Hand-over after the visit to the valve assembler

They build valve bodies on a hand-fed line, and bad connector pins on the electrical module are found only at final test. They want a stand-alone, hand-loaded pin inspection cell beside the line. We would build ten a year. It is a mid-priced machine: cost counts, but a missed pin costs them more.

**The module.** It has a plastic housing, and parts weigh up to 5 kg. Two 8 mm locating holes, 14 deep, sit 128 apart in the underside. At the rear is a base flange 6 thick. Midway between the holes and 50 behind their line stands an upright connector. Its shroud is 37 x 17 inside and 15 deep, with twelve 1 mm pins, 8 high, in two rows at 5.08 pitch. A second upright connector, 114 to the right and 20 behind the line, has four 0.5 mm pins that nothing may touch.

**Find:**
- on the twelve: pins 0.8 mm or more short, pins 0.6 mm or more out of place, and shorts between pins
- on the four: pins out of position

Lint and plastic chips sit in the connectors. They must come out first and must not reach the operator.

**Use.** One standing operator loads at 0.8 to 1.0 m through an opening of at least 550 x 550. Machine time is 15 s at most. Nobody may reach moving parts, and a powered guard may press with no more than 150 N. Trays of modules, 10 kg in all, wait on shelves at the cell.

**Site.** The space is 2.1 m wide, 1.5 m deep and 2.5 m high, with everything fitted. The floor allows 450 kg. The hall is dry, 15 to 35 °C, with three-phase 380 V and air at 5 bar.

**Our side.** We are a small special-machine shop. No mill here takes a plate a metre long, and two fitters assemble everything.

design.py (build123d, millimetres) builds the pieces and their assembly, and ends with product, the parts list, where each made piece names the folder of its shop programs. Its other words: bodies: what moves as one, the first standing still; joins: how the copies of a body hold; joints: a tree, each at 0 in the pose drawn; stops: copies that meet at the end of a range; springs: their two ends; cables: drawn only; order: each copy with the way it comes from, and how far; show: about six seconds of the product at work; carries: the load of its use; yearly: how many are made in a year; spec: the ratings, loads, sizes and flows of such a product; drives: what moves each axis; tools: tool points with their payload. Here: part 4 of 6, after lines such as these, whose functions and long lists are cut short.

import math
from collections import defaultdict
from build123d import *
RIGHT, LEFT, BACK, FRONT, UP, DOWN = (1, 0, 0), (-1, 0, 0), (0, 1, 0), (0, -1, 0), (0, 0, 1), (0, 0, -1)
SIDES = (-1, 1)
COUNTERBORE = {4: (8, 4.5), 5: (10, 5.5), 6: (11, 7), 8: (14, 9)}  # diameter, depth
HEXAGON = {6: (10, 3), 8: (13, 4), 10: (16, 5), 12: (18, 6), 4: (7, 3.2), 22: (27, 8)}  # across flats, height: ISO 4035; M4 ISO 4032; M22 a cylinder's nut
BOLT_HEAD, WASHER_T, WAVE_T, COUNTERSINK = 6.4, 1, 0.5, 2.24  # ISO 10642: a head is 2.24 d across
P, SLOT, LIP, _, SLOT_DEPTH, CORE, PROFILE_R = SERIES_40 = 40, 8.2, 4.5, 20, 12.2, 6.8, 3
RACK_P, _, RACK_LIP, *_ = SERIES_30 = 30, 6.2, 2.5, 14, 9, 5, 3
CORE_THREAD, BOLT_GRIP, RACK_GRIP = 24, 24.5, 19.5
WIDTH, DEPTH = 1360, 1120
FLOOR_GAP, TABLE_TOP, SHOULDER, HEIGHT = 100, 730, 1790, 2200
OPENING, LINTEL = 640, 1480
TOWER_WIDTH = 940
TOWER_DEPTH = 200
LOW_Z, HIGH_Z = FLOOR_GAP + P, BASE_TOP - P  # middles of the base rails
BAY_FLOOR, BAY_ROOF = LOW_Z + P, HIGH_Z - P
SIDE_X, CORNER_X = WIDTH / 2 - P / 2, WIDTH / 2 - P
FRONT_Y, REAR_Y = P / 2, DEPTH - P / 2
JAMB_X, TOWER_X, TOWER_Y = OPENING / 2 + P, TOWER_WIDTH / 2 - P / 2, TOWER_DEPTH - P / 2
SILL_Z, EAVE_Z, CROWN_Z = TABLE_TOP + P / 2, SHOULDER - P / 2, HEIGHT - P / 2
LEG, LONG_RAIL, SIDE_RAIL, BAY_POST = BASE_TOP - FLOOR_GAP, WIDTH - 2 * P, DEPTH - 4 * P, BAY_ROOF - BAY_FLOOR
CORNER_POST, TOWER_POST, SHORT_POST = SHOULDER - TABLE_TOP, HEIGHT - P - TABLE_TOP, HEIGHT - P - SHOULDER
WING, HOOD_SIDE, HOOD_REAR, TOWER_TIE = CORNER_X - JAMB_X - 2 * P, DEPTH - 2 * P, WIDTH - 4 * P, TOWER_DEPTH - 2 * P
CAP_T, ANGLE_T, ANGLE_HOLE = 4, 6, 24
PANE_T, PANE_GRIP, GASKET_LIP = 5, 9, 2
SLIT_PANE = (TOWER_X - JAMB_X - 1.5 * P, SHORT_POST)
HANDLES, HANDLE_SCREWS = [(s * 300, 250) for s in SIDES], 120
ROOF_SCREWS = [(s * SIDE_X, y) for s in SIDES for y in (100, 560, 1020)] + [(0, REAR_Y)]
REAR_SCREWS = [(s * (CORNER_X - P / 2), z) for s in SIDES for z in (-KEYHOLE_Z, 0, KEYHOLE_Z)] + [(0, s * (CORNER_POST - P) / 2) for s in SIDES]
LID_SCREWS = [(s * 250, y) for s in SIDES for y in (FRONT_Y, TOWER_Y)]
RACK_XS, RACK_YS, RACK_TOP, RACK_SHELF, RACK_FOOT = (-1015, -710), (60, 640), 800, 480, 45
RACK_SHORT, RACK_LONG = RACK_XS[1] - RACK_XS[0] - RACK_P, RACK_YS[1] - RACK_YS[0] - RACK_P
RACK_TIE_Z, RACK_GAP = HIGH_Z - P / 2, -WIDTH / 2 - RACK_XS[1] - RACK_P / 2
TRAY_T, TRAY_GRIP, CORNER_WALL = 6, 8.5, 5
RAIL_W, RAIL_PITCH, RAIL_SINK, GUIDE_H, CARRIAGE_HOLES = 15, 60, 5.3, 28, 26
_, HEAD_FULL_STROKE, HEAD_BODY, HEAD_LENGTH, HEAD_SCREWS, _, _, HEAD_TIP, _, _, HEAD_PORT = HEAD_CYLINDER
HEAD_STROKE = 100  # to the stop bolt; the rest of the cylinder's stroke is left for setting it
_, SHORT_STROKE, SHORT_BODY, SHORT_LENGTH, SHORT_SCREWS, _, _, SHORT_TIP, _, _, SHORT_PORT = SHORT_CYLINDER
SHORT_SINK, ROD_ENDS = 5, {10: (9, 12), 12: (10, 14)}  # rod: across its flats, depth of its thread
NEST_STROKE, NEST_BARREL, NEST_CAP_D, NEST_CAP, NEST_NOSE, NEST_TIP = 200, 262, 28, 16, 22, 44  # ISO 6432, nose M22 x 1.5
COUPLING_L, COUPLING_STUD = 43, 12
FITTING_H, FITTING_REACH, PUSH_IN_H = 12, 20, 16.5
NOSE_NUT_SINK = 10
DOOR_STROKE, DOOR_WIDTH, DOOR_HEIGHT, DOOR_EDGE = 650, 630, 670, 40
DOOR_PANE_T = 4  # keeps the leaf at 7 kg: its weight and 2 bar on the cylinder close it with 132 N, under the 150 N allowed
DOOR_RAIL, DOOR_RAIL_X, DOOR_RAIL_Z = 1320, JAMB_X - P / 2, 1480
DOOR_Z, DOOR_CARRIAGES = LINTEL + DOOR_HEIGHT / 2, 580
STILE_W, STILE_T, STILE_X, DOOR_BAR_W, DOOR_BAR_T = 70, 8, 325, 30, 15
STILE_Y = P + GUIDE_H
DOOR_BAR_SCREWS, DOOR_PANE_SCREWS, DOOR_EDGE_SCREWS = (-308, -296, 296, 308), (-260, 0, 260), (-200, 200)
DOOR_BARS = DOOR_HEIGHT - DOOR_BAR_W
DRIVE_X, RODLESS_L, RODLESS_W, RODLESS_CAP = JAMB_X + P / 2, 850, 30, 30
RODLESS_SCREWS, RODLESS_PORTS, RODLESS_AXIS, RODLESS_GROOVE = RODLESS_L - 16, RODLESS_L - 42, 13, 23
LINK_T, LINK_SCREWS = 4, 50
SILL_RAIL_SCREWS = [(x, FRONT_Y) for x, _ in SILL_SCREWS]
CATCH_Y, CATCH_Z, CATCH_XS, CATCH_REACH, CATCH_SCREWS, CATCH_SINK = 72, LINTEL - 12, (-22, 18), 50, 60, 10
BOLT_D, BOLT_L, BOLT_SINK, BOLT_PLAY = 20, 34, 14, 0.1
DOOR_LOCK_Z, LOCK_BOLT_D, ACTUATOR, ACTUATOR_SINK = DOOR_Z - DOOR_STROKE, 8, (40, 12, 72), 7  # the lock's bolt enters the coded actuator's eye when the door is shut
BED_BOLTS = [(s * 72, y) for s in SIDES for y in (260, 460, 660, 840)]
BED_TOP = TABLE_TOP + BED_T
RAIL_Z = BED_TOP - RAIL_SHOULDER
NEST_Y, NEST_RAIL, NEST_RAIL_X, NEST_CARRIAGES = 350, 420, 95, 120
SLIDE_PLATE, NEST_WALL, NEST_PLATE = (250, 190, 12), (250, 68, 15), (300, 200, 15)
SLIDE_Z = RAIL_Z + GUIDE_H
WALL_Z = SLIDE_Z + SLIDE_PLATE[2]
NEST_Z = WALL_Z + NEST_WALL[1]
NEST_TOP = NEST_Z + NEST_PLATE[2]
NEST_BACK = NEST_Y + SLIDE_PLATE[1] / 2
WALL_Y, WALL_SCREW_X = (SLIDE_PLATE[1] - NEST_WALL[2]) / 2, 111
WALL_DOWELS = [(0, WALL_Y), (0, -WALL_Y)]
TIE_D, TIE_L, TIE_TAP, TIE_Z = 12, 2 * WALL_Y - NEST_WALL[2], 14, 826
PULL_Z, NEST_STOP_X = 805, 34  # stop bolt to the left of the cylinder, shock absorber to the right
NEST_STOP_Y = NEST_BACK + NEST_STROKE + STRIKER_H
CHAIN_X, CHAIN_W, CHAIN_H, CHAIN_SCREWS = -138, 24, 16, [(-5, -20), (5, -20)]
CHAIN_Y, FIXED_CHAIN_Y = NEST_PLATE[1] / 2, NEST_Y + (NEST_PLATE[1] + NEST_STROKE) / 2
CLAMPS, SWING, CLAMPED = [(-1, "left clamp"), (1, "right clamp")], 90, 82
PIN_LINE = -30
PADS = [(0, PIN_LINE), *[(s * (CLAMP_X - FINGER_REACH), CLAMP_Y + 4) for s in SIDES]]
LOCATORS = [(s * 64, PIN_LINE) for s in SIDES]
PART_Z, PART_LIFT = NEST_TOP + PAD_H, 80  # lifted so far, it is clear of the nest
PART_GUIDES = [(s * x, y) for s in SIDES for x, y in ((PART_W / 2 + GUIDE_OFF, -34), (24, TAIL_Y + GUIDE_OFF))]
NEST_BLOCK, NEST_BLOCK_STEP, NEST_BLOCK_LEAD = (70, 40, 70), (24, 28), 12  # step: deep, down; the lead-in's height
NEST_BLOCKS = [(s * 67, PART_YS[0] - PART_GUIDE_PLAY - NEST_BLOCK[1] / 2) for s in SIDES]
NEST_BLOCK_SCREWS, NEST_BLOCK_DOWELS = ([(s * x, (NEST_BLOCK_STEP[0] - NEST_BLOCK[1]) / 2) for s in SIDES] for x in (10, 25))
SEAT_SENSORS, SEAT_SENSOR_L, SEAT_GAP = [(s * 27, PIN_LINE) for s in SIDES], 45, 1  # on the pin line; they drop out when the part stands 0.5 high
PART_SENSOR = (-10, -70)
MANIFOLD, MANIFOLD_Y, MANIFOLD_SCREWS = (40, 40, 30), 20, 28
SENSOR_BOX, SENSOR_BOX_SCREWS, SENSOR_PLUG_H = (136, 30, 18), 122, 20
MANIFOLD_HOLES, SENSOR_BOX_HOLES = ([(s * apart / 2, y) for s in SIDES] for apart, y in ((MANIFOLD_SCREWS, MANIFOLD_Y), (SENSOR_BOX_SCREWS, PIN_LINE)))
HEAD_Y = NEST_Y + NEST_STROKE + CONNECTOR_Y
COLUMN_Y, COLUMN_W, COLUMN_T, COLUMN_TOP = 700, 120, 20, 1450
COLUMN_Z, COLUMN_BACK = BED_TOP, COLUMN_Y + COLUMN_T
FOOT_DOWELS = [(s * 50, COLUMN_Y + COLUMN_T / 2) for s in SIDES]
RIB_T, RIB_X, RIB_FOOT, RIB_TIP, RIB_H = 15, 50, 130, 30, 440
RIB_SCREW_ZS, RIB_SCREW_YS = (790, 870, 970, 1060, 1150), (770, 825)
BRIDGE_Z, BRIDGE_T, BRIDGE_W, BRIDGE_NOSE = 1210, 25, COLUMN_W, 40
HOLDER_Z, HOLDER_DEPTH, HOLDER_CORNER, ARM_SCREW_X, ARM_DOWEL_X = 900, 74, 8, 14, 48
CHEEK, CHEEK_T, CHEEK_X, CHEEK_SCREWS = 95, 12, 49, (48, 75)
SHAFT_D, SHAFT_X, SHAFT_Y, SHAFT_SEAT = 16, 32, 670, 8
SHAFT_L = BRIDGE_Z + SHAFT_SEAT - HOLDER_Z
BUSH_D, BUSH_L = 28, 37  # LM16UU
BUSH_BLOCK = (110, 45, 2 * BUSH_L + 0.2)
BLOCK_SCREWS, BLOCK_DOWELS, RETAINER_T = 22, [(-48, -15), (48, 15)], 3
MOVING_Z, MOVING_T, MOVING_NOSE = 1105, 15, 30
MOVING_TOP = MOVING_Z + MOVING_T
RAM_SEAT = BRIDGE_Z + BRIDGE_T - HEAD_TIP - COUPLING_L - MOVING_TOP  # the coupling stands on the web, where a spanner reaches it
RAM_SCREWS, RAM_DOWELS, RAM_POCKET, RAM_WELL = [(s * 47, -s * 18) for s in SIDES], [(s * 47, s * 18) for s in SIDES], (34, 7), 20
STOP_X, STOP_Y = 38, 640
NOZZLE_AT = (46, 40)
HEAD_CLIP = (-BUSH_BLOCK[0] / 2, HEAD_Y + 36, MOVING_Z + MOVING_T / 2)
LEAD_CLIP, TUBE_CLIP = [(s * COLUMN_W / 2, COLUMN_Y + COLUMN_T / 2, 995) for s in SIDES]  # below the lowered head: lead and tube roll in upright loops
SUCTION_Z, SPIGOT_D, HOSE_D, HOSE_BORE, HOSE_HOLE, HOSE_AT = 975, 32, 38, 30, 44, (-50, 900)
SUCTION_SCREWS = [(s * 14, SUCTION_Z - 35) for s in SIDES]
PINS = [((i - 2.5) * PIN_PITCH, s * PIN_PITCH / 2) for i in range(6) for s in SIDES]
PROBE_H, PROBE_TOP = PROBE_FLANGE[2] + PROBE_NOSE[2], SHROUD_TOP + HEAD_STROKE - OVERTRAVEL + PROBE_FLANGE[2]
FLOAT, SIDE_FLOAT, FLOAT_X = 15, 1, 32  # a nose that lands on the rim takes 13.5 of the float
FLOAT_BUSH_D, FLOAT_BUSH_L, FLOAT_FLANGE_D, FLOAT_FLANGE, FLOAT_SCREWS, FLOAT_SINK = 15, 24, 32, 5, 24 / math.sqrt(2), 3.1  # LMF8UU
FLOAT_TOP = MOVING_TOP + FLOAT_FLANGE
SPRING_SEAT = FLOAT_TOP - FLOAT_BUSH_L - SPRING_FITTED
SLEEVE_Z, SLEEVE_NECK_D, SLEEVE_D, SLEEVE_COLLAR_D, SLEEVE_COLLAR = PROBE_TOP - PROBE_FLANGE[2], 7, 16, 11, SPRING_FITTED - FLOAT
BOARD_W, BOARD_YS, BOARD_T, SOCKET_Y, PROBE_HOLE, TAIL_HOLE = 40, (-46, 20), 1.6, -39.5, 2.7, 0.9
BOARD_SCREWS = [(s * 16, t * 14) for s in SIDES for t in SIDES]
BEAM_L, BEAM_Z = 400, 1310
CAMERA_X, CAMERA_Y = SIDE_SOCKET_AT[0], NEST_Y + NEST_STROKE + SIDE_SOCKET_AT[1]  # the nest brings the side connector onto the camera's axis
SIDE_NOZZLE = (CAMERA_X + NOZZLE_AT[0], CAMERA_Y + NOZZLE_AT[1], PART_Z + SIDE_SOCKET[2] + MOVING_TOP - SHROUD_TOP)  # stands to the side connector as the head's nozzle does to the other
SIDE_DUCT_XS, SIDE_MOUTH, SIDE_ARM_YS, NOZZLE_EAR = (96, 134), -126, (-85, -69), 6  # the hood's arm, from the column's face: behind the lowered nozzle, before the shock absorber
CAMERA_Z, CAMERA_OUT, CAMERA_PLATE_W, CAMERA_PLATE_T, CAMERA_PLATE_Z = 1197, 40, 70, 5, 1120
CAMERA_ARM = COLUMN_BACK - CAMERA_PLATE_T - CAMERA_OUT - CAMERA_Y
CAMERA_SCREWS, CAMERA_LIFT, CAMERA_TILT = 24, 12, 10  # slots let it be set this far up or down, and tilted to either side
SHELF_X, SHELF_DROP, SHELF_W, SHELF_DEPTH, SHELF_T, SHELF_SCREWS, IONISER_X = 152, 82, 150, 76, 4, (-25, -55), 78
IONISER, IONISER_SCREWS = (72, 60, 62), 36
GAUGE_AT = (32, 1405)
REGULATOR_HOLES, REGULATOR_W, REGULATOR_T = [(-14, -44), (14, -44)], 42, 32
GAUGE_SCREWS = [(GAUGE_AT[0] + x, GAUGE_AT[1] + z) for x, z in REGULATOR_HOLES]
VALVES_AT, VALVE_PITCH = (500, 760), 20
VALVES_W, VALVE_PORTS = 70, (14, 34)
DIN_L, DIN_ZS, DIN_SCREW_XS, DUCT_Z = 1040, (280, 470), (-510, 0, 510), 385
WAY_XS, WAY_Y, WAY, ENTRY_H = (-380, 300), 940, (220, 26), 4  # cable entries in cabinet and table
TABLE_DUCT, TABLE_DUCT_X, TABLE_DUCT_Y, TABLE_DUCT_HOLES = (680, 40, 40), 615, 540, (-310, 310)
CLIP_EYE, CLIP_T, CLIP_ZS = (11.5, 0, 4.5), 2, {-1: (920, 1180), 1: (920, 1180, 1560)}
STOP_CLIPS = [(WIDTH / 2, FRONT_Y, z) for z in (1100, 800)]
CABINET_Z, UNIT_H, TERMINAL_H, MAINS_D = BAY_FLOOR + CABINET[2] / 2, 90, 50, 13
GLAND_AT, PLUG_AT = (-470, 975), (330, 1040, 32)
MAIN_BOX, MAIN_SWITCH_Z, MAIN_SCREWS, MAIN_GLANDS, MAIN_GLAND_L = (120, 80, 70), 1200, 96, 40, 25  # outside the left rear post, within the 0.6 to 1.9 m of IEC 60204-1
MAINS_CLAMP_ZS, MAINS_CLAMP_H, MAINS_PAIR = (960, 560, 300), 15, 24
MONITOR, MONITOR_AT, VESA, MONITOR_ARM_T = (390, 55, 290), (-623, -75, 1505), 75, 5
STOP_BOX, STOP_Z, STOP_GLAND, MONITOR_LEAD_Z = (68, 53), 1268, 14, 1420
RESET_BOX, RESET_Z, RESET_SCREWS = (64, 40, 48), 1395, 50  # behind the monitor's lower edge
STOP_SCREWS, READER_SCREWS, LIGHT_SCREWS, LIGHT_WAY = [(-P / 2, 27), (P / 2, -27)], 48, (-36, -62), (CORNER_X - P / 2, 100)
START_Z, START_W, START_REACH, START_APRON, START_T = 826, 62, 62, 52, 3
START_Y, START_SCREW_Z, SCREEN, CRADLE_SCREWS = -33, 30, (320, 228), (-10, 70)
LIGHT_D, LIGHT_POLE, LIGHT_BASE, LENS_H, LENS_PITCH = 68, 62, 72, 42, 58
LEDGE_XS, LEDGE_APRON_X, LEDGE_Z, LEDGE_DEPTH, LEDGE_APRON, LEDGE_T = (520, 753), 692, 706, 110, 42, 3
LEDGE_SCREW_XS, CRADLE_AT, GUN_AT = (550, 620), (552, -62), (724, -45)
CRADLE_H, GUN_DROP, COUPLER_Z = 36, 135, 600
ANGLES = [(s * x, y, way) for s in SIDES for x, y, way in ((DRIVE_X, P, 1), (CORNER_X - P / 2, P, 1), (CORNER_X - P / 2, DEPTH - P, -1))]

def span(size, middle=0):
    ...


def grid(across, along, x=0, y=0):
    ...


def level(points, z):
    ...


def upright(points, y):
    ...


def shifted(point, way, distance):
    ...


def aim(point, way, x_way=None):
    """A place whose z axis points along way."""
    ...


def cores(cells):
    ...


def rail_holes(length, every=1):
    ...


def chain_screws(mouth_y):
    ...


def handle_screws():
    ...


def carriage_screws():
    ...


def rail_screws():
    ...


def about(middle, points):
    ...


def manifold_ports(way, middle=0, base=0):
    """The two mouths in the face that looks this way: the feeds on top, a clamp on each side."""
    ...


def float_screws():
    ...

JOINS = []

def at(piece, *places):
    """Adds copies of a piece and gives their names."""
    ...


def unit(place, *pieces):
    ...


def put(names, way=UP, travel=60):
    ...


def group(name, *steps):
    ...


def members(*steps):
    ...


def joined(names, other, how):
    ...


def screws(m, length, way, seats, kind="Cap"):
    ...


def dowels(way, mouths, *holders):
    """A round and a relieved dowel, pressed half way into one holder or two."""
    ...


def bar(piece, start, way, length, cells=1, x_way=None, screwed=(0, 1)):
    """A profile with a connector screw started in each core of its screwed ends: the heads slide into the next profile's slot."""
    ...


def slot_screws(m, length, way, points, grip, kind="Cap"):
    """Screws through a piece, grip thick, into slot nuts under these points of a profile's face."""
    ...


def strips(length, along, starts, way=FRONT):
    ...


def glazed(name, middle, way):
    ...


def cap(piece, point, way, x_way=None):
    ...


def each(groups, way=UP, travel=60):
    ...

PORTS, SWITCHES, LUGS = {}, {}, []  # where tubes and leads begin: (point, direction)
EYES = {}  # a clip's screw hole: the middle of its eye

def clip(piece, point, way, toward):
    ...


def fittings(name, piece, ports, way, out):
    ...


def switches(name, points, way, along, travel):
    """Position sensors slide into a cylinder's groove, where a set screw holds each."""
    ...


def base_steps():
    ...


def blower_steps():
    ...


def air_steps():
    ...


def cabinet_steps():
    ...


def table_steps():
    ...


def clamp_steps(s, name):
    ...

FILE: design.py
def nest_steps():
    walls = grid(2 * WALL_SCREW_X, 2 * WALL_Y, 0, NEST_Y)

    def on(points, z):
        return [(x, NEST_Y + y, z) for x, y in points]

    def tie_screws(s):
        return screws(5, 20, (0, s, 0), on([(x, s * (SLIDE_PLATE[1] / 2 - COUNTERBORE[5][1])) for x in span(2 * WALL_SCREW_X)], TIE_Z))

    pinned = [dowels(way, on(WALL_DOWELS, z), "Nest rear wall-1", "Nest front wall-1") for way, z in ((DOWN, WALL_Z), (UP, NEST_Z))]

    def wall(k, piece, *more):
        return group(piece.lower(), put(at(piece, Pos(on(WALL_DOWELS, WALL_Z)[k]))), *[step | {"put": [step["put"][k]]} for step in pinned], *more)

    def nest_block(middle):
        copy = at("Nest block", *map(Pos, on([middle], NEST_TOP)))
        return group(f"pinned {copy[0]}", put(copy), dowels(DOWN, on(about(middle, NEST_BLOCK_DOWELS), NEST_TOP), *copy))

    strikers = put(joined(at("Striker", *[aim((x, NEST_BACK, PULL_Z), BACK) for x in span(2 * NEST_STOP_X)]), "Nest rear wall-1", "press"), BACK)
    ports = [put(at("Push-in fitting", *[aim(port, way) for port in manifold_ports(way, NEST_Y + MANIFOLD_Y, WALL_Z)]), way, 10) for way in (LEFT, RIGHT, UP)]
    manifold = group("manifold", put(at("Nest manifold", Pos(0, NEST_Y + MANIFOLD_Y, WALL_Z))), *ports)
    slide = group(
        "nest slide",
        put(at("Slide plate", Pos(0, NEST_Y, SLIDE_Z))),
        *each([wall(0, "Nest rear wall", strikers), wall(1, "Nest front wall")]),
        put(manifold, UP, 90),
        put(at("Sensor box", Pos(0, NEST_Y + PIN_LINE, WALL_Z)), UP, 90),
        screws(5, 16, DOWN, level(walls, SLIDE_Z + COUNTERBORE[5][1])),
        screws(4, 40, UP, on(MANIFOLD_HOLES, WALL_Z + MANIFOLD[2])),
        screws(4, 25, UP, on(SENSOR_BOX_HOLES, WALL_Z + SENSOR_BOX[2])),
        put(at("Floating coupling", aim((0, NEST_BACK, PULL_Z), BACK)), BACK),
    )
    pins = [at(piece, Pos(p))[0] for piece, p in zip(("Locating pin", "Two way pin"), on(LOCATORS, NEST_Z))]
    fixture = group(
        "fixture",
        put(at("Nest plate", Pos(0, NEST_Y, NEST_Z))),
        put(joined(pins, "Nest plate-1", "press")),
        put(at("Rest pad", *map(Pos, on(PADS, NEST_TOP))) + at("Part sensor", *map(Pos, on([PART_SENSOR], NEST_TOP)))),
        screws(6, 25, DOWN, on(PADS, NEST_Z)),
        screws(4, 20, DOWN, on([(x, PART_SENSOR[1]) for x in span(20, PART_SENSOR[0])], NEST_Z)),
        put(at("Part guide", *map(Pos, on(PART_GUIDES, NEST_TOP))) + at("Seat sensor", *map(Pos, on(SEAT_SENSORS, NEST_TOP)))),
        screws(4, 25, DOWN, on(PART_GUIDES, NEST_Z)),
        *each(map(nest_block, NEST_BLOCKS)),
        screws(5, 45, UP, on([p for middle in NEST_BLOCKS for p in about(middle, NEST_BLOCK_SCREWS)], NEST_TOP + NEST_BLOCK[2] - NEST_BLOCK_STEP[1] - COUNTERBORE[5][1])),
        put(at("Chain end", aim((CHAIN_X, NEST_Y + CHAIN_Y, NEST_Z), DOWN, LEFT)), DOWN),
        screws(4, 12, DOWN, on(chain_screws(CHAIN_Y), NEST_Z - 2), "Button"),
        *[step for clamp in CLAMPS for step in clamp_steps(*clamp)],
    )
    moving = [
        put(at("Nest carriage", *[aim(p, UP, BACK) for p in on(grid(2 * NEST_RAIL_X, NEST_CARRIAGES), RAIL_Z)]), BACK, NEST_RAIL),
        put(slide),
        screws(4, 12, UP, on(carriage_screws(), WALL_Z - COUNTERBORE[4][1])),
        put(at("Nest tie", *[aim((x, NEST_Y + TIE_L / 2, TIE_Z), FRONT) for x in span(2 * WALL_SCREW_X)])),
        *map(tie_screws, SIDES),
        put(fixture),
        screws(5, 20, UP, level(walls, NEST_TOP - COUNTERBORE[5][1])),
        put(at("Workpiece module", Pos(0, NEST_Y, PART_Z)), UP, PART_LIFT),
    ]
    JOINS.extend(["Workpiece module-1", f"Rest pad-{k + 1}", "rests"] for k in range(len(PADS)))
    BODIES["nest"] = [copy for copy in members(*moving) if copy not in BODIES["left clamp"] + BODIES["right clamp"]]
    return [
        put(at("Nest guide rail", *[aim((s * NEST_RAIL_X, NEST_Y + NEST_STROKE / 2, RAIL_Z), UP, BACK) for s in SIDES])),
        screws(4, 20, UP, level(rail_screws(), RAIL_Z + RAIL_W - RAIL_SINK)),
        *moving,
    ]


def head_group():
    def on(points, z):
        return [(x, HEAD_Y + y, z) for x, y in points]

    guides, floats = [(s * SHAFT_X, SHAFT_Y) for s in SIDES], [(s * FLOAT_X, 0) for s in SIDES]
    bridge_top, block_top, washer_z = BRIDGE_Z + BRIDGE_T, MOVING_TOP + BUSH_BLOCK[2], SLEEVE_Z - WASHER_T
    place, sunk = aim((0, HEAD_Y, bridge_top + HEAD_LENGTH), DOWN, BACK), COUNTERBORE[6][1]
    probes = at("Test probe", *[aim(point, UP, BACK if point[1] > HEAD_Y else FRONT) for point in on(PINS, PROBE_TOP)])
    floating = [
        put(at("Probe block", Pos(0, HEAD_Y, PROBE_TOP))),
        put(joined(at("Gauge bush", *map(Pos, on(PINS, PROBE_TOP - PROBE_H))), "Probe block-1", "press"), DOWN),
        put(at("Probe board", Pos(0, HEAD_Y, PROBE_TOP))),
        put(joined(at("Probe socket", Pos(0, HEAD_Y + SOCKET_Y, PROBE_TOP + BOARD_T)), "Probe board-1", "solder")),
        screws(3, 10, UP, on(BOARD_SCREWS, PROBE_TOP + BOARD_T)),
        put(joined(joined(probes, "Probe block-1", "press"), "Probe board-1", "solder")),
        *each(at(piece, *map(Pos, on(floats, z))) for piece, z in (("Centring ring", SLEEVE_Z), ("Float sleeve", SLEEVE_Z), ("Float rod", SPRING_SEAT))),
        put(at("Float washer", *map(Pos, on(floats, washer_z))), DOWN),
        screws(4, 16, DOWN, on(floats, washer_z)),
    ]
    hung = [put(at("Float stop washer", *map(Pos, on(floats, FLOAT_TOP))), UP, 100), screws(4, 12, UP, on(floats, FLOAT_TOP + WASHER_T)) | {"travel": 100}]
    body = group(
        "head body",
        put(at("Head body", Pos(0, HEAD_Y, MOVING_TOP))),
        dowels(DOWN, on(RAM_DOWELS, MOVING_TOP), "Head body-1"),
        put(at("Coupling stud", Pos(0, HEAD_Y, MOVING_TOP + RAM_SEAT + COUPLING_STUD))),
    )
    module = group("probe module", *floating, put(at("Float spring", *map(Pos, on(floats, SPRING_SEAT)))))
    slide = group(
        "head slide",
        put(at("Bush block", Pos(0, SHAFT_Y, MOVING_TOP))),
        dowels(DOWN, [(x, SHAFT_Y + y, MOVING_TOP) for x, y in BLOCK_DOWELS], "Bush block-1"),
        put(at("Moving plate", Pos(0, HEAD_Y, MOVING_Z)), DOWN),
        screws(6, 20, DOWN, level(grid(BLOCK_SCREWS, BLOCK_SCREWS, 0, SHAFT_Y), MOVING_Z + sunk)),
        *[put(at("Ball bushing", *map(Pos, level(guides, MOVING_TOP + k * BUSH_L))), UP, 90) for k in range(2)],
        put(at("Bush retainer", Pos(0, SHAFT_Y, block_top))),
        screws(5, 12, UP, [(0, y, block_top + RETAINER_T) for y in span(BLOCK_SCREWS, SHAFT_Y)]),
        put(at("Blow nozzle", *map(Pos, on([NOZZLE_AT], MOVING_TOP)))),
        put(at("Float bush", *map(Pos, on(floats, MOVING_TOP)))),
        screws(3, 10, UP, on(float_screws(), FLOAT_TOP - FLOAT_SINK)),
        put(body),
        screws(6, 20, DOWN, on(RAM_SCREWS, MOVING_Z + sunk)),
        put(module, DOWN),
        *hung,
        put(clip("Cable clip", HEAD_CLIP, LEFT, FRONT), LEFT),
        screws(5, 12, LEFT, [shifted(HEAD_CLIP, LEFT, CLIP_T)]),
    )
    moving = [put(at("Floating coupling", aim((0, HEAD_Y, bridge_top - HEAD_TIP), DOWN)), DOWN), put(slide, DOWN, SHAFT_L)]  # the coupling's hexagon swivels onto the stud
    piston = bridge_top + (HEAD_LENGTH + HEAD_FULL_STROKE) / 2
    BODIES["probe"] = members(*floating, *hung)
    BODIES["head"] = ["Head cylinder rod-1"] + [copy for copy in members(*moving) if copy not in BODIES["probe"]]
    return group(
        "test head",
        put(at("Bridge", Pos(0, HEAD_Y, BRIDGE_Z))),
        put(unit(place, "Head cylinder", "Head cylinder rod")),
        put(at("Bridge cheek", *[Pos(s * CHEEK_X, COLUMN_Y, bridge_top) for s in SIDES])),
        screws(6, 25, DOWN, on(grid(HEAD_SCREWS, HEAD_SCREWS), BRIDGE_Z + sunk)),
        screws(6, 30, DOWN, [(s * CHEEK_X, COLUMN_Y - y, BRIDGE_Z + sunk) for s in SIDES for y in CHEEK_SCREWS]),
        fittings("head", "Pilot check valve", [(-HEAD_BODY / 2, HEAD_Y, bridge_top + HEAD_PORT)], LEFT, UP),
        fittings("head", "Flow control G", [(-HEAD_BODY / 2, HEAD_Y, bridge_top + HEAD_LENGTH - HEAD_PORT)], LEFT, BACK),
        *switches("head", [(0, HEAD_Y - HEAD_BODY / 2, z) for z in (piston - HEAD_STROKE, piston)], FRONT, UP, HEAD_LENGTH),
        put(at("Guide shaft", *map(Pos, level(guides, HOLDER_Z))), DOWN),
        screws(8, 20, UP, level(guides, bridge_top - COUNTERBORE[8][1])),
        *moving,
        put(group(
            "head stop",
            put(at("Shaft holder", Pos(0, HEAD_Y, HOLDER_Z))),
            put(at("Lock nut M10", Pos(-STOP_X, STOP_Y, HOLDER_Z + BRIDGE_T)) + at("Shock absorber", Pos(STOP_X, STOP_Y, HOLDER_Z + BRIDGE_T))),
            put(at("Head stop bolt", Pos(-STOP_X, STOP_Y, MOVING_Z - HEAD_STROKE - BOLT_HEAD))),
        ), DOWN, 120),
    )


def column_steps():
    arms = [(s, z + BRIDGE_T / 2) for s in SIDES for z in (HOLDER_Z, BRIDGE_Z)]
    plate_y, shelf_z = COLUMN_BACK - CAMERA_ARM, BEAM_Z - P - SHELF_DROP
    tilt_seats = [(CAMERA_X, plate_y, z) for z in span(CAMERA_SCREWS, CAMERA_Z)]
    lift_seats = [(CAMERA_X, plate_y - CAMERA_PLATE_T, BEAM_Z + z) for z in cores(2)]
    camera = group(
        "camera",
        put(at("Camera plate", Pos(CAMERA_X, plate_y, BEAM_Z))),
        put(at("Camera body", Pos(CAMERA_X, CAMERA_Y + CAMERA_OUT, CAMERA_Z)), FRONT),
        *each((at(piece, Pos(CAMERA_X, CAMERA_Y, CAMERA_Z)) for piece in ("Camera lens", "Ring light")), DOWN),
        put(at("Washer M4", *[aim(seat, BACK) for seat in tilt_seats]), BACK),
        screws(4, 12, BACK, [shifted(seat, BACK, WASHER_T) for seat in tilt_seats]),
    )
    column = group(
        "column",
        put(at("Column plate", Pos(0, COLUMN_Y, COLUMN_Z))),
        *[dowels(FRONT, [(s * ARM_DOWEL_X, COLUMN_Y, z) for s in SIDES], "Column plate-1") for _, z in arms[:2]],
        dowels(DOWN, level(FOOT_DOWELS, COLUMN_Z), "Column plate-1"),
        put(clip("Cable clip", LEAD_CLIP, LEFT, BACK), LEFT),
        put(clip("Tube clip", TUBE_CLIP, RIGHT, FRONT), RIGHT),
        *[screws(5, 12, way, [shifted(point, way, CLIP_T)]) for point, way in ((LEAD_CLIP, LEFT), (TUBE_CLIP, RIGHT))],
        put(at("Head regulator", Pos(GAUGE_AT[0], COLUMN_Y, GAUGE_AT[1])) + at("Lock nut M10", aim((-NEST_STOP_X, COLUMN_Y, PULL_Z), FRONT)), FRONT),
        put(at("Nest stop bolt", aim((-NEST_STOP_X, NEST_STOP_Y + BOLT_HEAD, PULL_Z), FRONT)) + at("Nest absorber", aim((NEST_STOP_X, COLUMN_Y, PULL_Z), FRONT)), FRONT),
        screws(4, 40, FRONT, upright(GAUGE_SCREWS, COLUMN_Y - REGULATOR_T)),
        put(at("Column rib", *[Pos(s * RIB_X, COLUMN_BACK, COLUMN_Z) for s in SIDES]), BACK),
        screws(6, 25, FRONT, [(s * RIB_X, COLUMN_Y + COUNTERBORE[6][1], z) for s in SIDES for z in RIB_SCREW_ZS]),
        put(head_group(), FRONT, 120),
        screws(8, 25, BACK, [(s * ARM_SCREW_X, COLUMN_BACK - COUNTERBORE[8][1], z) for s, z in arms]),
        screws(6, 25, BACK, [(s * CHEEK_X, COLUMN_BACK - COUNTERBORE[6][1], BRIDGE_Z + BRIDGE_T + z) for s in SIDES for z in CHEEK_SCREWS]),
        put(group(
            "hood with its nozzle",
            put(at("Suction hood", Pos(0, COLUMN_Y, SUCTION_Z))),
            put(at("Blow nozzle", Pos(SIDE_NOZZLE))),
            put(at("Lock nut M8", Pos(shifted(SIDE_NOZZLE, DOWN, NOZZLE_EAR + HEXAGON[8][1]))), DOWN),
        ), FRONT),  # after the head: its arm crosses in front of a guide shaft
        screws(4, 16, FRONT, upright(SUCTION_SCREWS, COLUMN_Y - 6)),
        put(at("Bed plate", Pos(0, 0, TABLE_TOP)), DOWN),
        screws(8, 20, DOWN, [(s * SHAFT_X, COLUMN_Y + COLUMN_T / 2, TABLE_TOP + COUNTERBORE[8][1]) for s in SIDES]),
        screws(6, 20, DOWN, [(s * RIB_X, y, TABLE_TOP + COUNTERBORE[6][1]) for s in SIDES for y in RIB_SCREW_YS]),
        put(bar("Camera beam", (-COLUMN_W / 2, COLUMN_BACK + P / 2, BEAM_Z), RIGHT, BEAM_L, 2, screwed=()), BACK),
        slot_screws(8, 30, FRONT, upright(grid(2 * SHAFT_X, P, 0, BEAM_Z), COLUMN_BACK), COLUMN_T),
        put(bar("Camera arm", (CAMERA_X, COLUMN_BACK, BEAM_Z), FRONT, CAMERA_ARM, 2, screwed=(0,)), RIGHT, BEAM_L),
        cap("Post cap", (BEAM_L - COLUMN_W / 2, COLUMN_BACK + P / 2, BEAM_Z), RIGHT),
        put(camera, FRONT),
        put(at("Washer M8", *[aim(seat, FRONT) for seat in lift_seats]), FRONT),
        screws(8, 22, FRONT, [shifted(seat, FRONT, WASHER_T) for seat in lift_seats]),
        put(at("Ioniser shelf", aim((SHELF_X, COLUMN_BACK + P, BEAM_Z - P), UP, FRONT)), BACK, 100),
        slot_screws(6, 14, DOWN, [(SHELF_X + x, COLUMN_BACK + P / 2, BEAM_Z - P) for x in SHELF_SCREWS], SHELF_T),
        put(at("Ioniser", Pos(SHELF_X + IONISER_X, COLUMN_BACK + P, shelf_z)), FRONT, 100),
        screws(4, 12, DOWN, [(x, COLUMN_BACK + P, shelf_z - SHELF_T) for x in span(IONISER_SCREWS, SHELF_X + IONISER_X)]),
    )
    return [put(column, UP, 300), screws(8, 22, UP, level(BED_BOLTS, BED_TOP - COUNTERBORE[8][1]))]


def nest_drive_steps():
    place = aim((0, COLUMN_BACK, PULL_Z), FRONT, RIGHT)
    rod = at("Nest cylinder rod", place * Pos(0, 0, NEST_STROKE))
    nut = at("Lock nut M8", aim((0, NEST_BACK + COUPLING_L, PULL_Z), BACK))
    BODIES["nest"] += rod + nut
    middle = COLUMN_BACK + NEST_BARREL / 2
    return [
        put(at("Cylinder nut", aim((0, COLUMN_Y + NOSE_NUT_SINK, PULL_Z), FRONT)), FRONT),
        put(group("nest drive", put(at("Nest cylinder", place) + rod), put(nut, FRONT)), BACK, 260),
        fittings("nest", "Flow control G", [(0, y, PULL_Z + NEST_CAP_D / 2) for y in span(NEST_BARREL - NEST_CAP, middle)], UP, BACK),
        *switches("nest", [(NEST_CAP_D / 2 + 6, y, PULL_Z) for y in span(NEST_STROKE, middle)], RIGHT, BACK, NEST_BARREL),
        {"put": joined(joined(at("Suction hose", Location()), "Suction hood-1", "press"), "Filter canister-1", "press"), "in_place": "threaded"},  # rubber cuffs stretched over both spigots
    ]


def post_steps():
    corners = (("Monitor post", -1, FRONT_Y), ("Corner post", 1, FRONT_Y), ("Corner post", -1, REAR_Y), ("Corner post", 1, REAR_Y))
    clips = [(s * (CORNER_X - P / 2), P, z) for s in SIDES for z in CLIP_ZS[s]]
    return [
        *each(bar(piece, (s * CORNER_X, y, TABLE_TOP), UP, CORNER_POST, 2, (s, 0, 0), ()) for piece, s, y in corners),
        *each(bar("Tower post", (s * JAMB_X, FRONT_Y, TABLE_TOP), UP, TOWER_POST, 2, screwed=()) for s in SIDES),
        put(at("Angle bracket", *[aim((x, y, TABLE_TOP), UP, (way, 0, 0)) for x, y, way in ANGLES])),
        screws(8, 20, UP, [(x, y + way * ANGLE_HOLE, TABLE_TOP + ANGLE_T) for x, y, way in ANGLES]),
        *[slot_screws(8, 16, (0, s, 0), [(x, y, TABLE_TOP + ANGLE_HOLE) for x, y, way in ANGLES if way == s], ANGLE_T) for s in SIDES],
        put(at("Cable clip", *[aim(point, BACK, RIGHT if point[0] < 0 else LEFT) for point in clips]), BACK),
        slot_screws(5, 12, BACK, clips, CLIP_T),
    ]


def door_steps():
    bar_y, back, drive_z = STILE_Y - DOOR_BAR_T / 2, STILE_Y + STILE_T, DOOR_Z - DOOR_STROKE / 2
    bars, carriages = span(DOOR_BARS, DOOR_Z), grid(2 * DOOR_RAIL_X, DOOR_CARRIAGES, 0, DOOR_Z)
    lower_port, upper_port = [(DRIVE_X + RODLESS_W / 2, P + RODLESS_AXIS, z) for z in span(RODLESS_PORTS, drive_z)]
    seats = [(x, STILE_Y - DOOR_BAR_T - DOOR_PANE_T, z) for x in DOOR_PANE_SCREWS for z in bars]
    leaf = group(
        "door leaf",
        put(at("Door bar", *[Pos(0, bar_y, z) for z in bars])),
        put(at("Door edge", Pos(0, bar_y, LINTEL)), DOWN),
        screws(4, 40, UP, [(x, bar_y, LINTEL + DOOR_BAR_W) for x in DOOR_EDGE_SCREWS]),
        put(at("Door stile", *[aim((s * STILE_X, STILE_Y, DOOR_Z), (0, 0, s), (s, 0, 0)) for s in SIDES]), BACK),
        screws(4, 16, BACK, [(x, back, z) for x in DOOR_BAR_SCREWS for z in bars]),
        put(at("Door pane", aim((0, STILE_Y - DOOR_BAR_T, DOOR_Z), FRONT, RIGHT)), FRONT),
        put(at("Wave washer", *[aim(seat, FRONT) for seat in seats]), FRONT),
        screws(4, 12, FRONT, [shifted(seat, FRONT, WAVE_T) for seat in seats], "Button"),
        put(at("Door actuator", Pos(-DOOR_RAIL_X, STILE_Y, DOOR_Z)), FRONT),
        screws(5, 12, FRONT, [(-DOOR_RAIL_X, STILE_Y - ACTUATOR[1] + ACTUATOR_SINK, z) for z in span(LINK_SCREWS, DOOR_Z)]),
    )
    hung = [
        put(at("Door carriage", *[aim((x, P, z), BACK) for x, z in carriages]), UP, 700),
        put(leaf, BACK),
        screws(4, 12, BACK, upright([p for x, z in carriages for p in grid(CARRIAGE_HOLES, CARRIAGE_HOLES, x, z)], back)),
    ]
    linked = [put(at("Door link", aim((JAMB_X, back, DOOR_Z), BACK, RIGHT)), BACK), screws(5, 10, BACK, upright(grid(P, LINK_SCREWS, JAMB_X, DOOR_Z), back + LINK_T))]
    catch_x = CATCH_XS[0] - DRIVE_X - SHORT_LENGTH
    place, tip = aim((catch_x, CATCH_Y, CATCH_Z), RIGHT), catch_x + SHORT_LENGTH + SHORT_TIP + SHORT_STROKE
    bolt = [put(at("Catch bolt", aim((tip, CATCH_Y, CATCH_Z), RIGHT)), RIGHT), screws(6, 30, RIGHT, [(tip + BOLT_L - BOLT_SINK, CATCH_Y, CATCH_Z)])]
    catch = group(
        "door catch",
        put(at("Catch block", Pos(-DRIVE_X, P, CATCH_Z))),
        put(at("Catch cylinder", place) + at("Catch rod", place * Pos(0, 0, SHORT_STROKE)), LEFT),
        screws(4, 60, LEFT, [(catch_x + SHORT_SINK, y, z) for y, z in grid(SHORT_SCREWS, SHORT_SCREWS, CATCH_Y, CATCH_Z)]),
        put(at("Port silencer", aim((catch_x + SHORT_PORT, CATCH_Y + SHORT_BODY / 2, CATCH_Z), BACK)), BACK, 10),
        fittings("catch", "Flow control M5", [(catch_x + SHORT_LENGTH - SHORT_PORT, CATCH_Y + SHORT_BODY / 2, CATCH_Z)], BACK, DOWN),
        *switches("catch back", [(catch_x + (SHORT_LENGTH - SHORT_STROKE) / 2, CATCH_Y, CATCH_Z + SHORT_BODY / 2)], UP, LEFT, 60),
        *switches("catch home", [(catch_x + (SHORT_LENGTH + SHORT_STROKE) / 2, CATCH_Y, CATCH_Z - SHORT_BODY / 2)], DOWN, LEFT, 60),
        *bolt,
    )
    BODIES["door"] = ["Door cylinder slider-1"] + members(*hung, *linked)
    BODIES["catch"] = ["Catch rod-1"] + members(*bolt)
    return [
        put(at("Door guide rail", *[aim((s * DOOR_RAIL_X, P, DOOR_RAIL_Z), BACK) for s in SIDES]), BACK),
        slot_screws(4, 20, BACK, [(s * DOOR_RAIL_X, P, DOOR_RAIL_Z + z) for s in SIDES for z in rail_holes(DOOR_RAIL, 3)], RAIL_W - RAIL_SINK),
        *hung,
        put(at("Door cylinder", Pos(DRIVE_X, P, drive_z)) + at("Door cylinder slider", Pos(DRIVE_X, P, DOOR_Z)), BACK),
        slot_screws(5, 35, BACK, [(DRIVE_X, P, z) for z in span(RODLESS_SCREWS, drive_z)], GUIDE_H - 3.5),
        *switches("door", [(DRIVE_X + RODLESS_W / 2, P + RODLESS_GROOVE, z) for z in span(DOOR_STROKE, drive_z)], RIGHT, UP, RODLESS_L),
        fittings("door", "Door check valve", [lower_port], RIGHT, BACK),
        fittings("door", "Door regulator", [upper_port], RIGHT, BACK),  # holds the closing pressure to 2 bar
        *linked,
        put(catch, BACK),
        slot_screws(6, 50, BACK, [(-DRIVE_X, P, z) for z in span(CATCH_SCREWS, CATCH_Z)], CATCH_REACH - CATCH_SINK),
        put(at("Door lock", Pos(-DRIVE_X, P, DOOR_LOCK_Z)), BACK),
        slot_screws(4, 40, BACK, [(-DRIVE_X, P, z) for z in span(CATCH_SCREWS, DOOR_LOCK_Z)], 30),
    ]


def hood_steps():
    wing_x, middle, tower_z = JAMB_X + P, (TABLE_TOP + SHOULDER) / 2, SHOULDER + SHORT_POST / 2
    hatch = [(x, DEPTH, middle + z) for x, z in REAR_SCREWS]
    towers = [(s * TOWER_X, y) for s in SIDES for y in (FRONT_Y, TOWER_Y)]

    def wings(z):
        return [bar("Wing rail", (s * wing_x, FRONT_Y, z), (s, 0, 0), WING) for s in SIDES]

    def sides(z):
        return [bar("Hood side rail", (s * SIDE_X, P, z), BACK, HOOD_SIDE) for s in SIDES]

    def across(piece, length, y, z, screwed=(0, 1)):
        return bar(piece, (-length / 2, y, z), RIGHT, length, screwed=screwed)

    def ties(z):
        return [put(bar("Tower tie", (s * TOWER_X, P, z), BACK, TOWER_TIE), (s, 0, 0), 240) for s in SIDES]

    eaves = group(
        "eaves",
        *each([across("Roof rail", LONG_RAIL, TOWER_Y, EAVE_Z), *wings(EAVE_Z)]),
        *ties(EAVE_Z),
        *[put(bar("Short post", (x, y, SHOULDER), UP, SHORT_POST, screwed=(0,)), RIGHT if (x > 0) == (y == TOWER_Y) else LEFT, 240) for x, y in towers],
        *each(sides(EAVE_Z), BACK, 200),
    )
    crown = group("crown", *each(across(piece, TOWER_WIDTH, y, CROWN_Z, ()) for piece, y in (("Front crown rail", FRONT_Y), ("Rear crown rail", TOWER_Y))), *ties(CROWN_Z))
    low = [*wings(SILL_Z), *sides(SILL_Z), across("Hood rear rail", HOOD_REAR, REAR_Y, SILL_Z), across("Sill rail", OPENING, FRONT_Y, SILL_Z, ())]
    panes = [glazed("Wing", (s * (wing_x + WING / 2), FRONT_Y, middle), FRONT) for s in SIDES] + [glazed("Side", (s * SIDE_X, DEPTH / 2, middle), RIGHT) for s in SIDES]
    front = glazed("Front", (0, FRONT_Y, (LINTEL + HEIGHT) / 2), FRONT)  # it covers the key holes of the eaves, so it follows them
    high = [glazed("Slit", (s * (wing_x + SLIT_PANE[0] / 2), FRONT_Y, tower_z), FRONT) for s in SIDES] + [glazed("Tower side", (s * TOWER_X, TOWER_DEPTH / 2, tower_z), RIGHT) for s in SIDES]
    high += [glazed("Tower rear", (0, TOWER_Y, tower_z), FRONT)]
    grips = [(x, DEPTH, middle + z) for x, z in handle_screws()]
    rear = group(
        "rear hatch",
        put(at("Rear pane", aim((0, DEPTH, middle), BACK, LEFT))),
        put(at("Hatch handle", *[aim((x, DEPTH + PANE_T, middle + z), BACK, RIGHT) for x, z in HANDLES]), BACK),
        put(at("Washer M6", *[aim(point, FRONT) for point in grips]), FRONT),
        screws(6, 16, FRONT, [shifted(point, FRONT, WASHER_T) for point in grips], "Button"),
    )

    return [
        *each(low, UP, TOWER_POST + 20),
        screws(8, 40, UP, level(SILL_RAIL_SCREWS, TABLE_TOP + BOLT_GRIP)),
        *each([across("Opening rail", OPENING, FRONT_Y, LINTEL + P / 2), *panes, across("Hood rear rail", HOOD_REAR, REAR_Y, EAVE_Z), eaves, front], UP, TOWER_POST + 20),
        *each([*high, crown], UP, SHORT_POST + 30),
        screws(8, 45, UP, level(towers + [(s * JAMB_X + c, FRONT_Y) for s in SIDES for c in cores(2)], HEIGHT - P + BOLT_GRIP)),
        *[cap("Post cap", (s * CORNER_X, y, SHOULDER), UP) for s in SIDES for y in (FRONT_Y, REAR_Y)],
        *[cap("Rail cap", (s * TOWER_WIDTH / 2, y, CROWN_Z), (s, 0, 0)) for s in SIDES for y in (FRONT_Y, TOWER_Y)],
        put(at("Roof pane", Pos(0, 0, SHOULDER)) + at("Tower roof pane", Pos(0, 0, HEIGHT))),
        put(at("Washer M6", *map(Pos, level(ROOF_SCREWS, SHOULDER + PANE_T) + level(LID_SCREWS, HEIGHT + PANE_T)))),
        slot_screws(6, 16, UP, level(ROOF_SCREWS, SHOULDER) + level(LID_SCREWS, HEIGHT), PANE_T + WASHER_T, "Button"),
        put(rear, BACK),
        put(at("Washer M6", *[aim(shifted(point, BACK, PANE_T), BACK) for point in hatch]), BACK),
        slot_screws(6, 16, BACK, hatch, PANE_T + WASHER_T, "Button"),
        put(joined(at("Roof grommet", Pos(*LIGHT_WAY, SHOULDER + PANE_T)), "Roof pane-1", "press")),
        put(joined(at("Post grommet", *[aim((-CORNER_X, P, z), BACK) for z in (STOP_Z, RESET_Z, MONITOR_LEAD_Z)]), "Monitor post-1", "press"), BACK),
    ]


def strip_steps():
    inner, stop, start = P - WIDTH / 2, span(STOP_BOX[0] + 12, STOP_Z), span(26, START_Z + START_SCREW_Z)
    corners, jambs = ([s * x + c for s in SIDES for c in cores(2)] for x in (CORNER_X, JAMB_X))
    return [
        strips(LONG_RAIL, RIGHT, [(inner, 0, z) for z in (*span(P, LOW_Z), HIGH_Z + P / 2)]),
        strips(LEDGE_XS[0] - inner, RIGHT, [(inner, 0, HIGH_Z - P / 2)]),
        strips(LEG, UP, [(s * SIDE_X, 0, FLOOR_GAP) for s in SIDES]),
        strips(BAY_POST, UP, [(0, 0, BAY_FLOOR)]),
        strips((LONG_RAIL - P) / 2, RIGHT, [(x, FRONT_Y, BAY_FLOOR) for x in (inner, P / 2)], UP),
        strips(stop[0] - TABLE_TOP, UP, [(x, 0, TABLE_TOP) for x in corners[1:]]),
        strips(SHOULDER - stop[1], UP, [(x, 0, stop[1]) for x in corners[1:]]),
        strips(CORNER_POST, UP, [(corners[0], 0, TABLE_TOP)]),
        strips(start[0] - TABLE_TOP, UP, [(x, 0, TABLE_TOP) for x in jambs]),
        strips(HEIGHT - P - start[1], UP, [(x, 0, start[1]) for x in jambs]),
        strips(SHORT_POST, UP, [(s * TOWER_X, 0, SHOULDER) for s in SIDES]),
        strips(WING, RIGHT, [(x, 0, z) for x in (P - CORNER_X, JAMB_X + P) for z in (SILL_Z, EAVE_Z)]),
        strips(OPENING, RIGHT, [(-OPENING / 2, 0, z) for z in (SILL_Z, LINTEL + P / 2)]),
        strips(TOWER_WIDTH, RIGHT, [(-TOWER_WIDTH / 2, 0, CROWN_Z)]),
    ]


def rack_steps():
    top = RACK_TOP - RACK_P / 2
    legs = [(x, y) for x in RACK_XS for y in RACK_YS]
    ties = [(-WIDTH / 2, y, RACK_TIE_Z) for y in RACK_YS]

    def shelf(z, screwed):
        return [
            put(at("Rack tray", Pos(sum(RACK_XS) / 2, sum(RACK_YS) / 2, z))),
            *[put(bar("Rack short rail", (RACK_XS[0] + RACK_P / 2, y, z), RIGHT, RACK_SHORT, screwed=screwed), way) for y, way in zip(RACK_YS, (FRONT, BACK))],
            *[put(bar("Rack long rail", (x, RACK_YS[0] + RACK_P / 2, z), BACK, RACK_LONG, screwed=screwed), way) for x, way in zip(RACK_XS, (LEFT, RIGHT))],
        ]

    inset = RACK_P / 2 - CORNER_WALL
    upper = group(
        "rack top",
        *shelf(top, ()),
        put(at("Rack corner", *[Location((*p, top), (0, 0, turn)) for p, turn in zip(legs, (0, -90, 90, 180))])),
        *[screws(6, 20, (s, 0, 0), [(x - s * inset, y, top) for y in RACK_YS], "Button") for s, x in zip(SIDES, RACK_XS)],
        *[screws(6, 20, (0, s, 0), [(x, y - s * inset, top) for x in RACK_XS], "Button") for s, y in zip(SIDES, RACK_YS)],
    )
    rack = group(
        "side rack",
        *shelf(RACK_SHELF, (0, 1)),
        put(at("Rack leg", *[aim((*p, RACK_FOOT), UP, LEFT) for p in legs]), DOWN, 340),
        put(upper),
        screws(6, 20, UP, level(legs, top - inset), "Button"),
        put(at("Rack cap", *map(Pos, level(legs, RACK_FOOT - CAP_T))), DOWN),
        *each((group(f"locked rack foot {k + 1}", put(at("Rack foot", Pos(*p, 0))), put(at("Lock nut M6", Pos(*p, RACK_FOOT - CAP_T - HEXAGON[6][1])))) for k, p in enumerate(legs)), DOWN),
    )
    return [put(at("Rack spacer", *[aim(p, LEFT) for p in ties]), LEFT), put(rack, LEFT), slot_screws(6, 45, LEFT, ties, RACK_GAP + RACK_GRIP)]

def mains_steps():
    face = (-WIDTH / 2, REAR_Y)
    clamps = [(*face, z) for z in MAINS_CLAMP_ZS]
    place = aim((*face, MAIN_SWITCH_Z), LEFT)
    return [
        put(at("Main switch box", place) + at("Main switch handle", place * Pos(0, 0, MAIN_BOX[2])), LEFT),
        slot_screws(5, 20, LEFT, [(*face, z) for z in span(MAIN_SCREWS, MAIN_SWITCH_Z)], 10) | {"travel": 90},
        put(at("Mains clamp", *[aim(point, LEFT) for point in clamps]), LEFT),
        slot_screws(5, 25, LEFT, clamps, MAINS_CLAMP_H),
        put(at("Mains plug", aim(PLUG_AT, BACK)), BACK),
    ]


def front_steps():
    x, y, z = MONITOR_AT
    monitor = group(
        "monitor on its arm",
        put(at("Monitor housing", Pos(MONITOR_AT)) + joined(at("Monitor screen", Pos(MONITOR_AT)), "Monitor housing-1", "glue")),  # one bought unit: its maker bonds the glass in
        put(at("Monitor arm", aim((-WIDTH / 2, 0, z), RIGHT)), BACK),
        screws(4, 12, BACK, upright(grid(VESA, VESA, x, z), y + MONITOR_ARM_T)),
    )
    light_x, lens_z = LIGHT_WAY[0], [SHOULDER + LIGHT_POLE + LIGHT_BASE + k * LENS_PITCH for k in range(3)]
    light = at("Stack light base", Pos(light_x, FRONT_Y, SHOULDER)) + at("Stack light ring", *[Pos(light_x, FRONT_Y, u + LENS_H) for u in lens_z])
    light += [at(f"{colour} lens", Pos(light_x, FRONT_Y, u))[0] for colour, u in zip(("Green", "Yellow", "Red"), lens_z)]
    reader = unit(Pos(*CRADLE_AT, LEDGE_Z + CRADLE_H), "Hand reader grip", "Hand reader head")
    reset = aim((-WIDTH / 2, FRONT_Y, RESET_Z), LEFT)
    return [
        put(at("Reset box", reset) + at("Reset button", reset * Pos(0, 0, RESET_BOX[2])), LEFT),
        slot_screws(4, 20, LEFT, [(-WIDTH / 2, FRONT_Y, u) for u in span(RESET_SCREWS, RESET_Z)], 10) | {"travel": 70},
        put([clip("Cable clip", point, RIGHT, BACK)[0] for point in STOP_CLIPS], RIGHT),
        slot_screws(5, 12, RIGHT, STOP_CLIPS, CLIP_T),
        put(monitor, LEFT),
        slot_screws(6, 16, LEFT, [(-WIDTH / 2, FRONT_Y, u) for u in span(VESA, z)], MONITOR_ARM_T),
        put(at("Card reader", Pos(P / 2 - CORNER_X, 0, STOP_Z)), FRONT),
        put(at("Emergency stop box", Pos(CORNER_X, 0, STOP_Z)) + at("Emergency stop button", aim((CORNER_X, -STOP_BOX[1], STOP_Z), FRONT)), FRONT),
        slot_screws(4, 20, FRONT, [(P / 2 - CORNER_X, 0, u) for u in span(READER_SCREWS, STOP_Z)] + [(CORNER_X + u, 0, STOP_Z + v) for u, v in STOP_SCREWS], 10) | {"travel": 70},
        put(at("Start bracket", *[Pos(s * JAMB_X, 0, START_Z) for s in SIDES]) + at("Ledge", Pos(LEDGE_XS[0], 0, LEDGE_Z)), FRONT),
        slot_screws(5, 12, FRONT, [(s * JAMB_X + c, 0, START_Z + START_SCREW_Z) for s in SIDES for c in cores(2)] + [(u, 0, HIGH_Z - P / 2) for u in LEDGE_SCREW_XS], START_T),
        put(at("Start button", *[Pos(s * JAMB_X, START_Y, START_Z) for s in SIDES])),
        put(at("Panel nut", *[aim((s * JAMB_X, START_Y, START_Z - START_T), DOWN) for s in SIDES]), DOWN),
        put(light),
        slot_screws(4, 16, UP, [(light_x + u, FRONT_Y, SHOULDER) for u in LIGHT_SCREWS], 10 - COUNTERBORE[4][1]),
        put(joined(at("Name plate", aim((0, 0, CROWN_Z), FRONT, RIGHT)), "Front crown rail-1", "glue"), FRONT),  # double-sided adhesive tape
        put(at("Reader cradle", Pos(*CRADLE_AT, LEDGE_Z))),
        screws(4, 12, DOWN, [(CRADLE_AT[0] + u, CRADLE_AT[1], LEDGE_Z - LEDGE_T) for u in CRADLE_SCREWS]),
        put(reader[:1] + joined(reader[1:], "Reader cradle-1", "rests")),
        {"put": joined(at("Blow gun", Pos(*GUN_AT, LEDGE_Z)), "Ledge-1", "rests"), "path": [(0, 0, 12), (70, 0, 0)]},
        {"put": joined(joined(at("Coiled hose", Location()), "Blow gun-1", "press"), "Air coupler-1", "press"), "in_place": "threaded"},  # bent into place and held by two push-in collets
    ]


# The screws of blower, door, nest and head go in with medium threadlocker
BODIES = {"frame": [], "impeller": ["Blower impeller-1"]}
STEPS = [*base_steps(), *blower_steps(), *air_steps(), *cabinet_steps(), *table_steps(), *column_steps(), *nest_steps(), *nest_drive_steps(), *post_steps(), *door_steps(), *hood_steps(), *strip_steps(), *rack_steps(), *mains_steps(), *front_steps()]


# ---------------------------------------------------------------- cables and tubes

OVER, UNDER = TABLE_TOP + 32, BAY_ROOF - 24  # heights of the runs over and under the table
TERMINAL_TOP, UNIT_TOP = DIN_ZS[1] + TERMINAL_H / 2, DIN_ZS[0] + UNIT_H / 2
LANES = {s: iter([x + s * (10 * k - 100) for k in range(21)]) for s, x in zip(SIDES, WAY_XS)}  # free terminals, from the middle outward
DUCT_LANES = {s: iter([(s * TABLE_DUCT_X + x, TABLE_TOP + z) for z in (12, 22, 32) for x in (-10, 0, 10)]) for s in SIDES}
ENTRIES = {s: [] for s in SIDES}  # where the leads pierce the membrane plates, and their diameters
CABLES = []  # the ties that bundle the runs are left off


def run(d, finish, *route):
    """A cable along corners, rounded to four diameters. A body's name puts the corners after it on that body; between two bodies the cable is a free loop."""
    stretches, through = [("frame", [])], []
    for item in route:
        if isinstance(item, str):
            stretches.append((item, []))
        else:
            stretches[-1][1].append(Vector(item))
    for body, corners in filter(lambda stretch: stretch[1], stretches):
        legs = [b - a for a, b in zip(corners, corners[1:])]
        through.append((body, corners[0], legs[0]))
        for corner, before, after in zip(corners[1:], legs, legs[1:]):
            reach = min(4 * d * math.tan(math.radians(before.get_angle(after)) / 2) + 1, (corner - through[-1][1]).length - 0.5, after.length - 0.5)
            through += [(body, corner - before.normalized() * reach, before), (body, corner + after.normalized() * reach, after)]
        through.append((body, corners[-1], legs[-1]))
    CABLES.append({"d": d, "finish": finish, "through": [[body, [round(v, 2) for v in point], [round(v, 3) for v in way.normalized()]] for body, point, way in through]})


def lead(d, side, *route, finish="black rubber"):
    """A cable to the next free terminal of the left or right row; it passes straight down through the membrane plates."""
    x, z = next(LANES[side]), route[-1][2]
    ENTRIES[side].append((x - WAY_XS[side > 0], d))
    arch = max(z, TABLE_TOP + ENTRY_H + 6 * d) if z > TABLE_TOP else z
    run(d, finish, *route, (x, WAY_Y, arch), (x, WAY_Y, TERMINAL_TOP))


def tube(d, valve, port, *route):
    """A tube to port 0 or 1 of a valve: 0 door, 1 catch, 2 clamps, 3 nozzles, 4 head, 5 nest."""
    end = (VALVES_AT[0] - VALVES_W / 2 - 6, VALVES_AT[1] + (valve - 2.5) * VALVE_PITCH, TABLE_TOP + VALVE_PORTS[port])
    run(d, "black plastic", *route, shifted(end, LEFT, 50), end)


def out(start, length):
    point, way = start
    return point, shifted(point, way, length)


def below(point, z=OVER):
    return (*point[:2], z)


def eye(point, way):
    return [shifted(EYES[point], way, length) for length in span(16)]


def arch(start, end, bulge):
    """Corners of an upright half circle from start to the same height over end, leaning out along x by bulge."""
    a, b = Vector(start), Vector(below(end, start[2]))
    turns = [math.radians(15 + 30 * k) for k in range(6)]
    corners = [(a + b) / 2 + (a - b) / 2 * math.cos(turn) / math.cos(turns[0]) + Vector(bulge * (math.sin(turn) - math.sin(turns[0])), 0, (b - a).length / 2 * math.sin(turn)) for turn in turns]
    return [*map(tuple, corners), tuple(b)]


def lay_head():
    behind, left = COLUMN_BACK + RIB_FOOT + 25, -COLUMN_W / 2 - 22
    for k, start in enumerate(SWITCHES["head"]):
        a, b = out(start, 14)
        lead(2.5, 1, a, b, (66, b[1], b[2]), (66, HEAD_Y + 20, BEAM_Z + 66), (150 + 6 * k, COLUMN_Y - 20, BEAM_Z + 70), (150 + 6 * k, behind - 50, BEAM_Z + 70), (150 + 6 * k, behind - 50, OVER))
    top = (CAMERA_X, CAMERA_Y, CAMERA_Z + 25)
    lead(8, 1, top, shifted(top, UP, 30), (135, top[1], BEAM_Z + 20), (135, top[1], BEAM_Z + 130), (135, behind - 50, BEAM_Z + 130), (135, behind - 50, OVER + 6))
    lamp, side = (CAMERA_X + 34, top[1], CAMERA_Z - 85), (CAMERA_X + 20, top[1], CAMERA_Z)
    run(2.5, "black rubber", lamp, shifted(lamp, RIGHT, 12), shifted(side, RIGHT, 26), side)
    back = (SHELF_X + IONISER_X, COLUMN_BACK + P + IONISER[1] / 2, BEAM_Z - P - SHELF_DROP + 24)
    lead(4, 1, back, shifted(back, BACK, 30), (170, back[1] + 30, back[2] - 60), (170, back[1] + 30, OVER))
    socket = (0, HEAD_Y + SOCKET_Y - 9, PROBE_TOP + BOARD_T + 2.5)
    bend = shifted(socket, FRONT, 26)
    lead(6, -1, "probe", socket, bend, shifted(bend, LEFT, 40), "head", *eye(HEAD_CLIP, UP), *arch(eye(HEAD_CLIP, UP)[1], EYES[LEAD_CLIP], -14), "frame", eye(LEAD_CLIP, DOWN)[0], below(EYES[LEAD_CLIP], OVER + 20))
    nozzle = (NOZZLE_AT[0], HEAD_Y + NOZZLE_AT[1], MOVING_TOP + 16)
    over = shifted(EYES[TUBE_CLIP], RIGHT, 6)
    tube(4, 3, 1, "head", nozzle, *arch(nozzle, over, 24), "frame", eye(TUBE_CLIP, DOWN)[0], below(EYES[TUBE_CLIP], OVER + 30))
    mouth, knee = (shifted(SIDE_NOZZLE, UP, rise) for rise in (16, 51))
    tube(4, 3, 0, mouth, knee, (184, behind - 50, knee[2]), (184, behind - 50, OVER + 30))
    a, b = out(PORTS["head"][0], 30)
    tube(6, 4, 1, a, b, (left, HEAD_Y + 20, b[2]), (left, behind - 70, BRIDGE_Z), (68, behind - 70, BRIDGE_Z), (68, behind - 70, OVER + 40))
    a, b = out(PORTS["head"][1], 40)
    regulator = [(x, COLUMN_Y - REGULATOR_T / 2, GAUGE_AT[1]) for x in span(REGULATOR_W, GAUGE_AT[0])]
    pilot, knee = out(((-HEAD_BODY / 2 - FITTING_H, HEAD_Y - 6.5, BRIDGE_Z + BRIDGE_T + HEAD_PORT), FRONT), 22)
    inlet, tee = out((regulator[1], RIGHT), 22)
    across = [(x, HEAD_Y + HEAD_BODY, tee[2]) for x in (tee[0], pilot[0])]
    run(4, "black plastic", inlet, tee, *across, below(knee, tee[2]), knee, pilot)  # full pressure from before the regulator opens the check valve for the down stroke; its tee is left off
    run(6, "black plastic", a, b, (b[0], *regulator[0][1:]), regulator[0])
    tube(6, 4, 0, regulator[1], (120, *regulator[1][1:]), (120, behind - 50, GAUGE_AT[1]), (120, behind - 50, OVER))
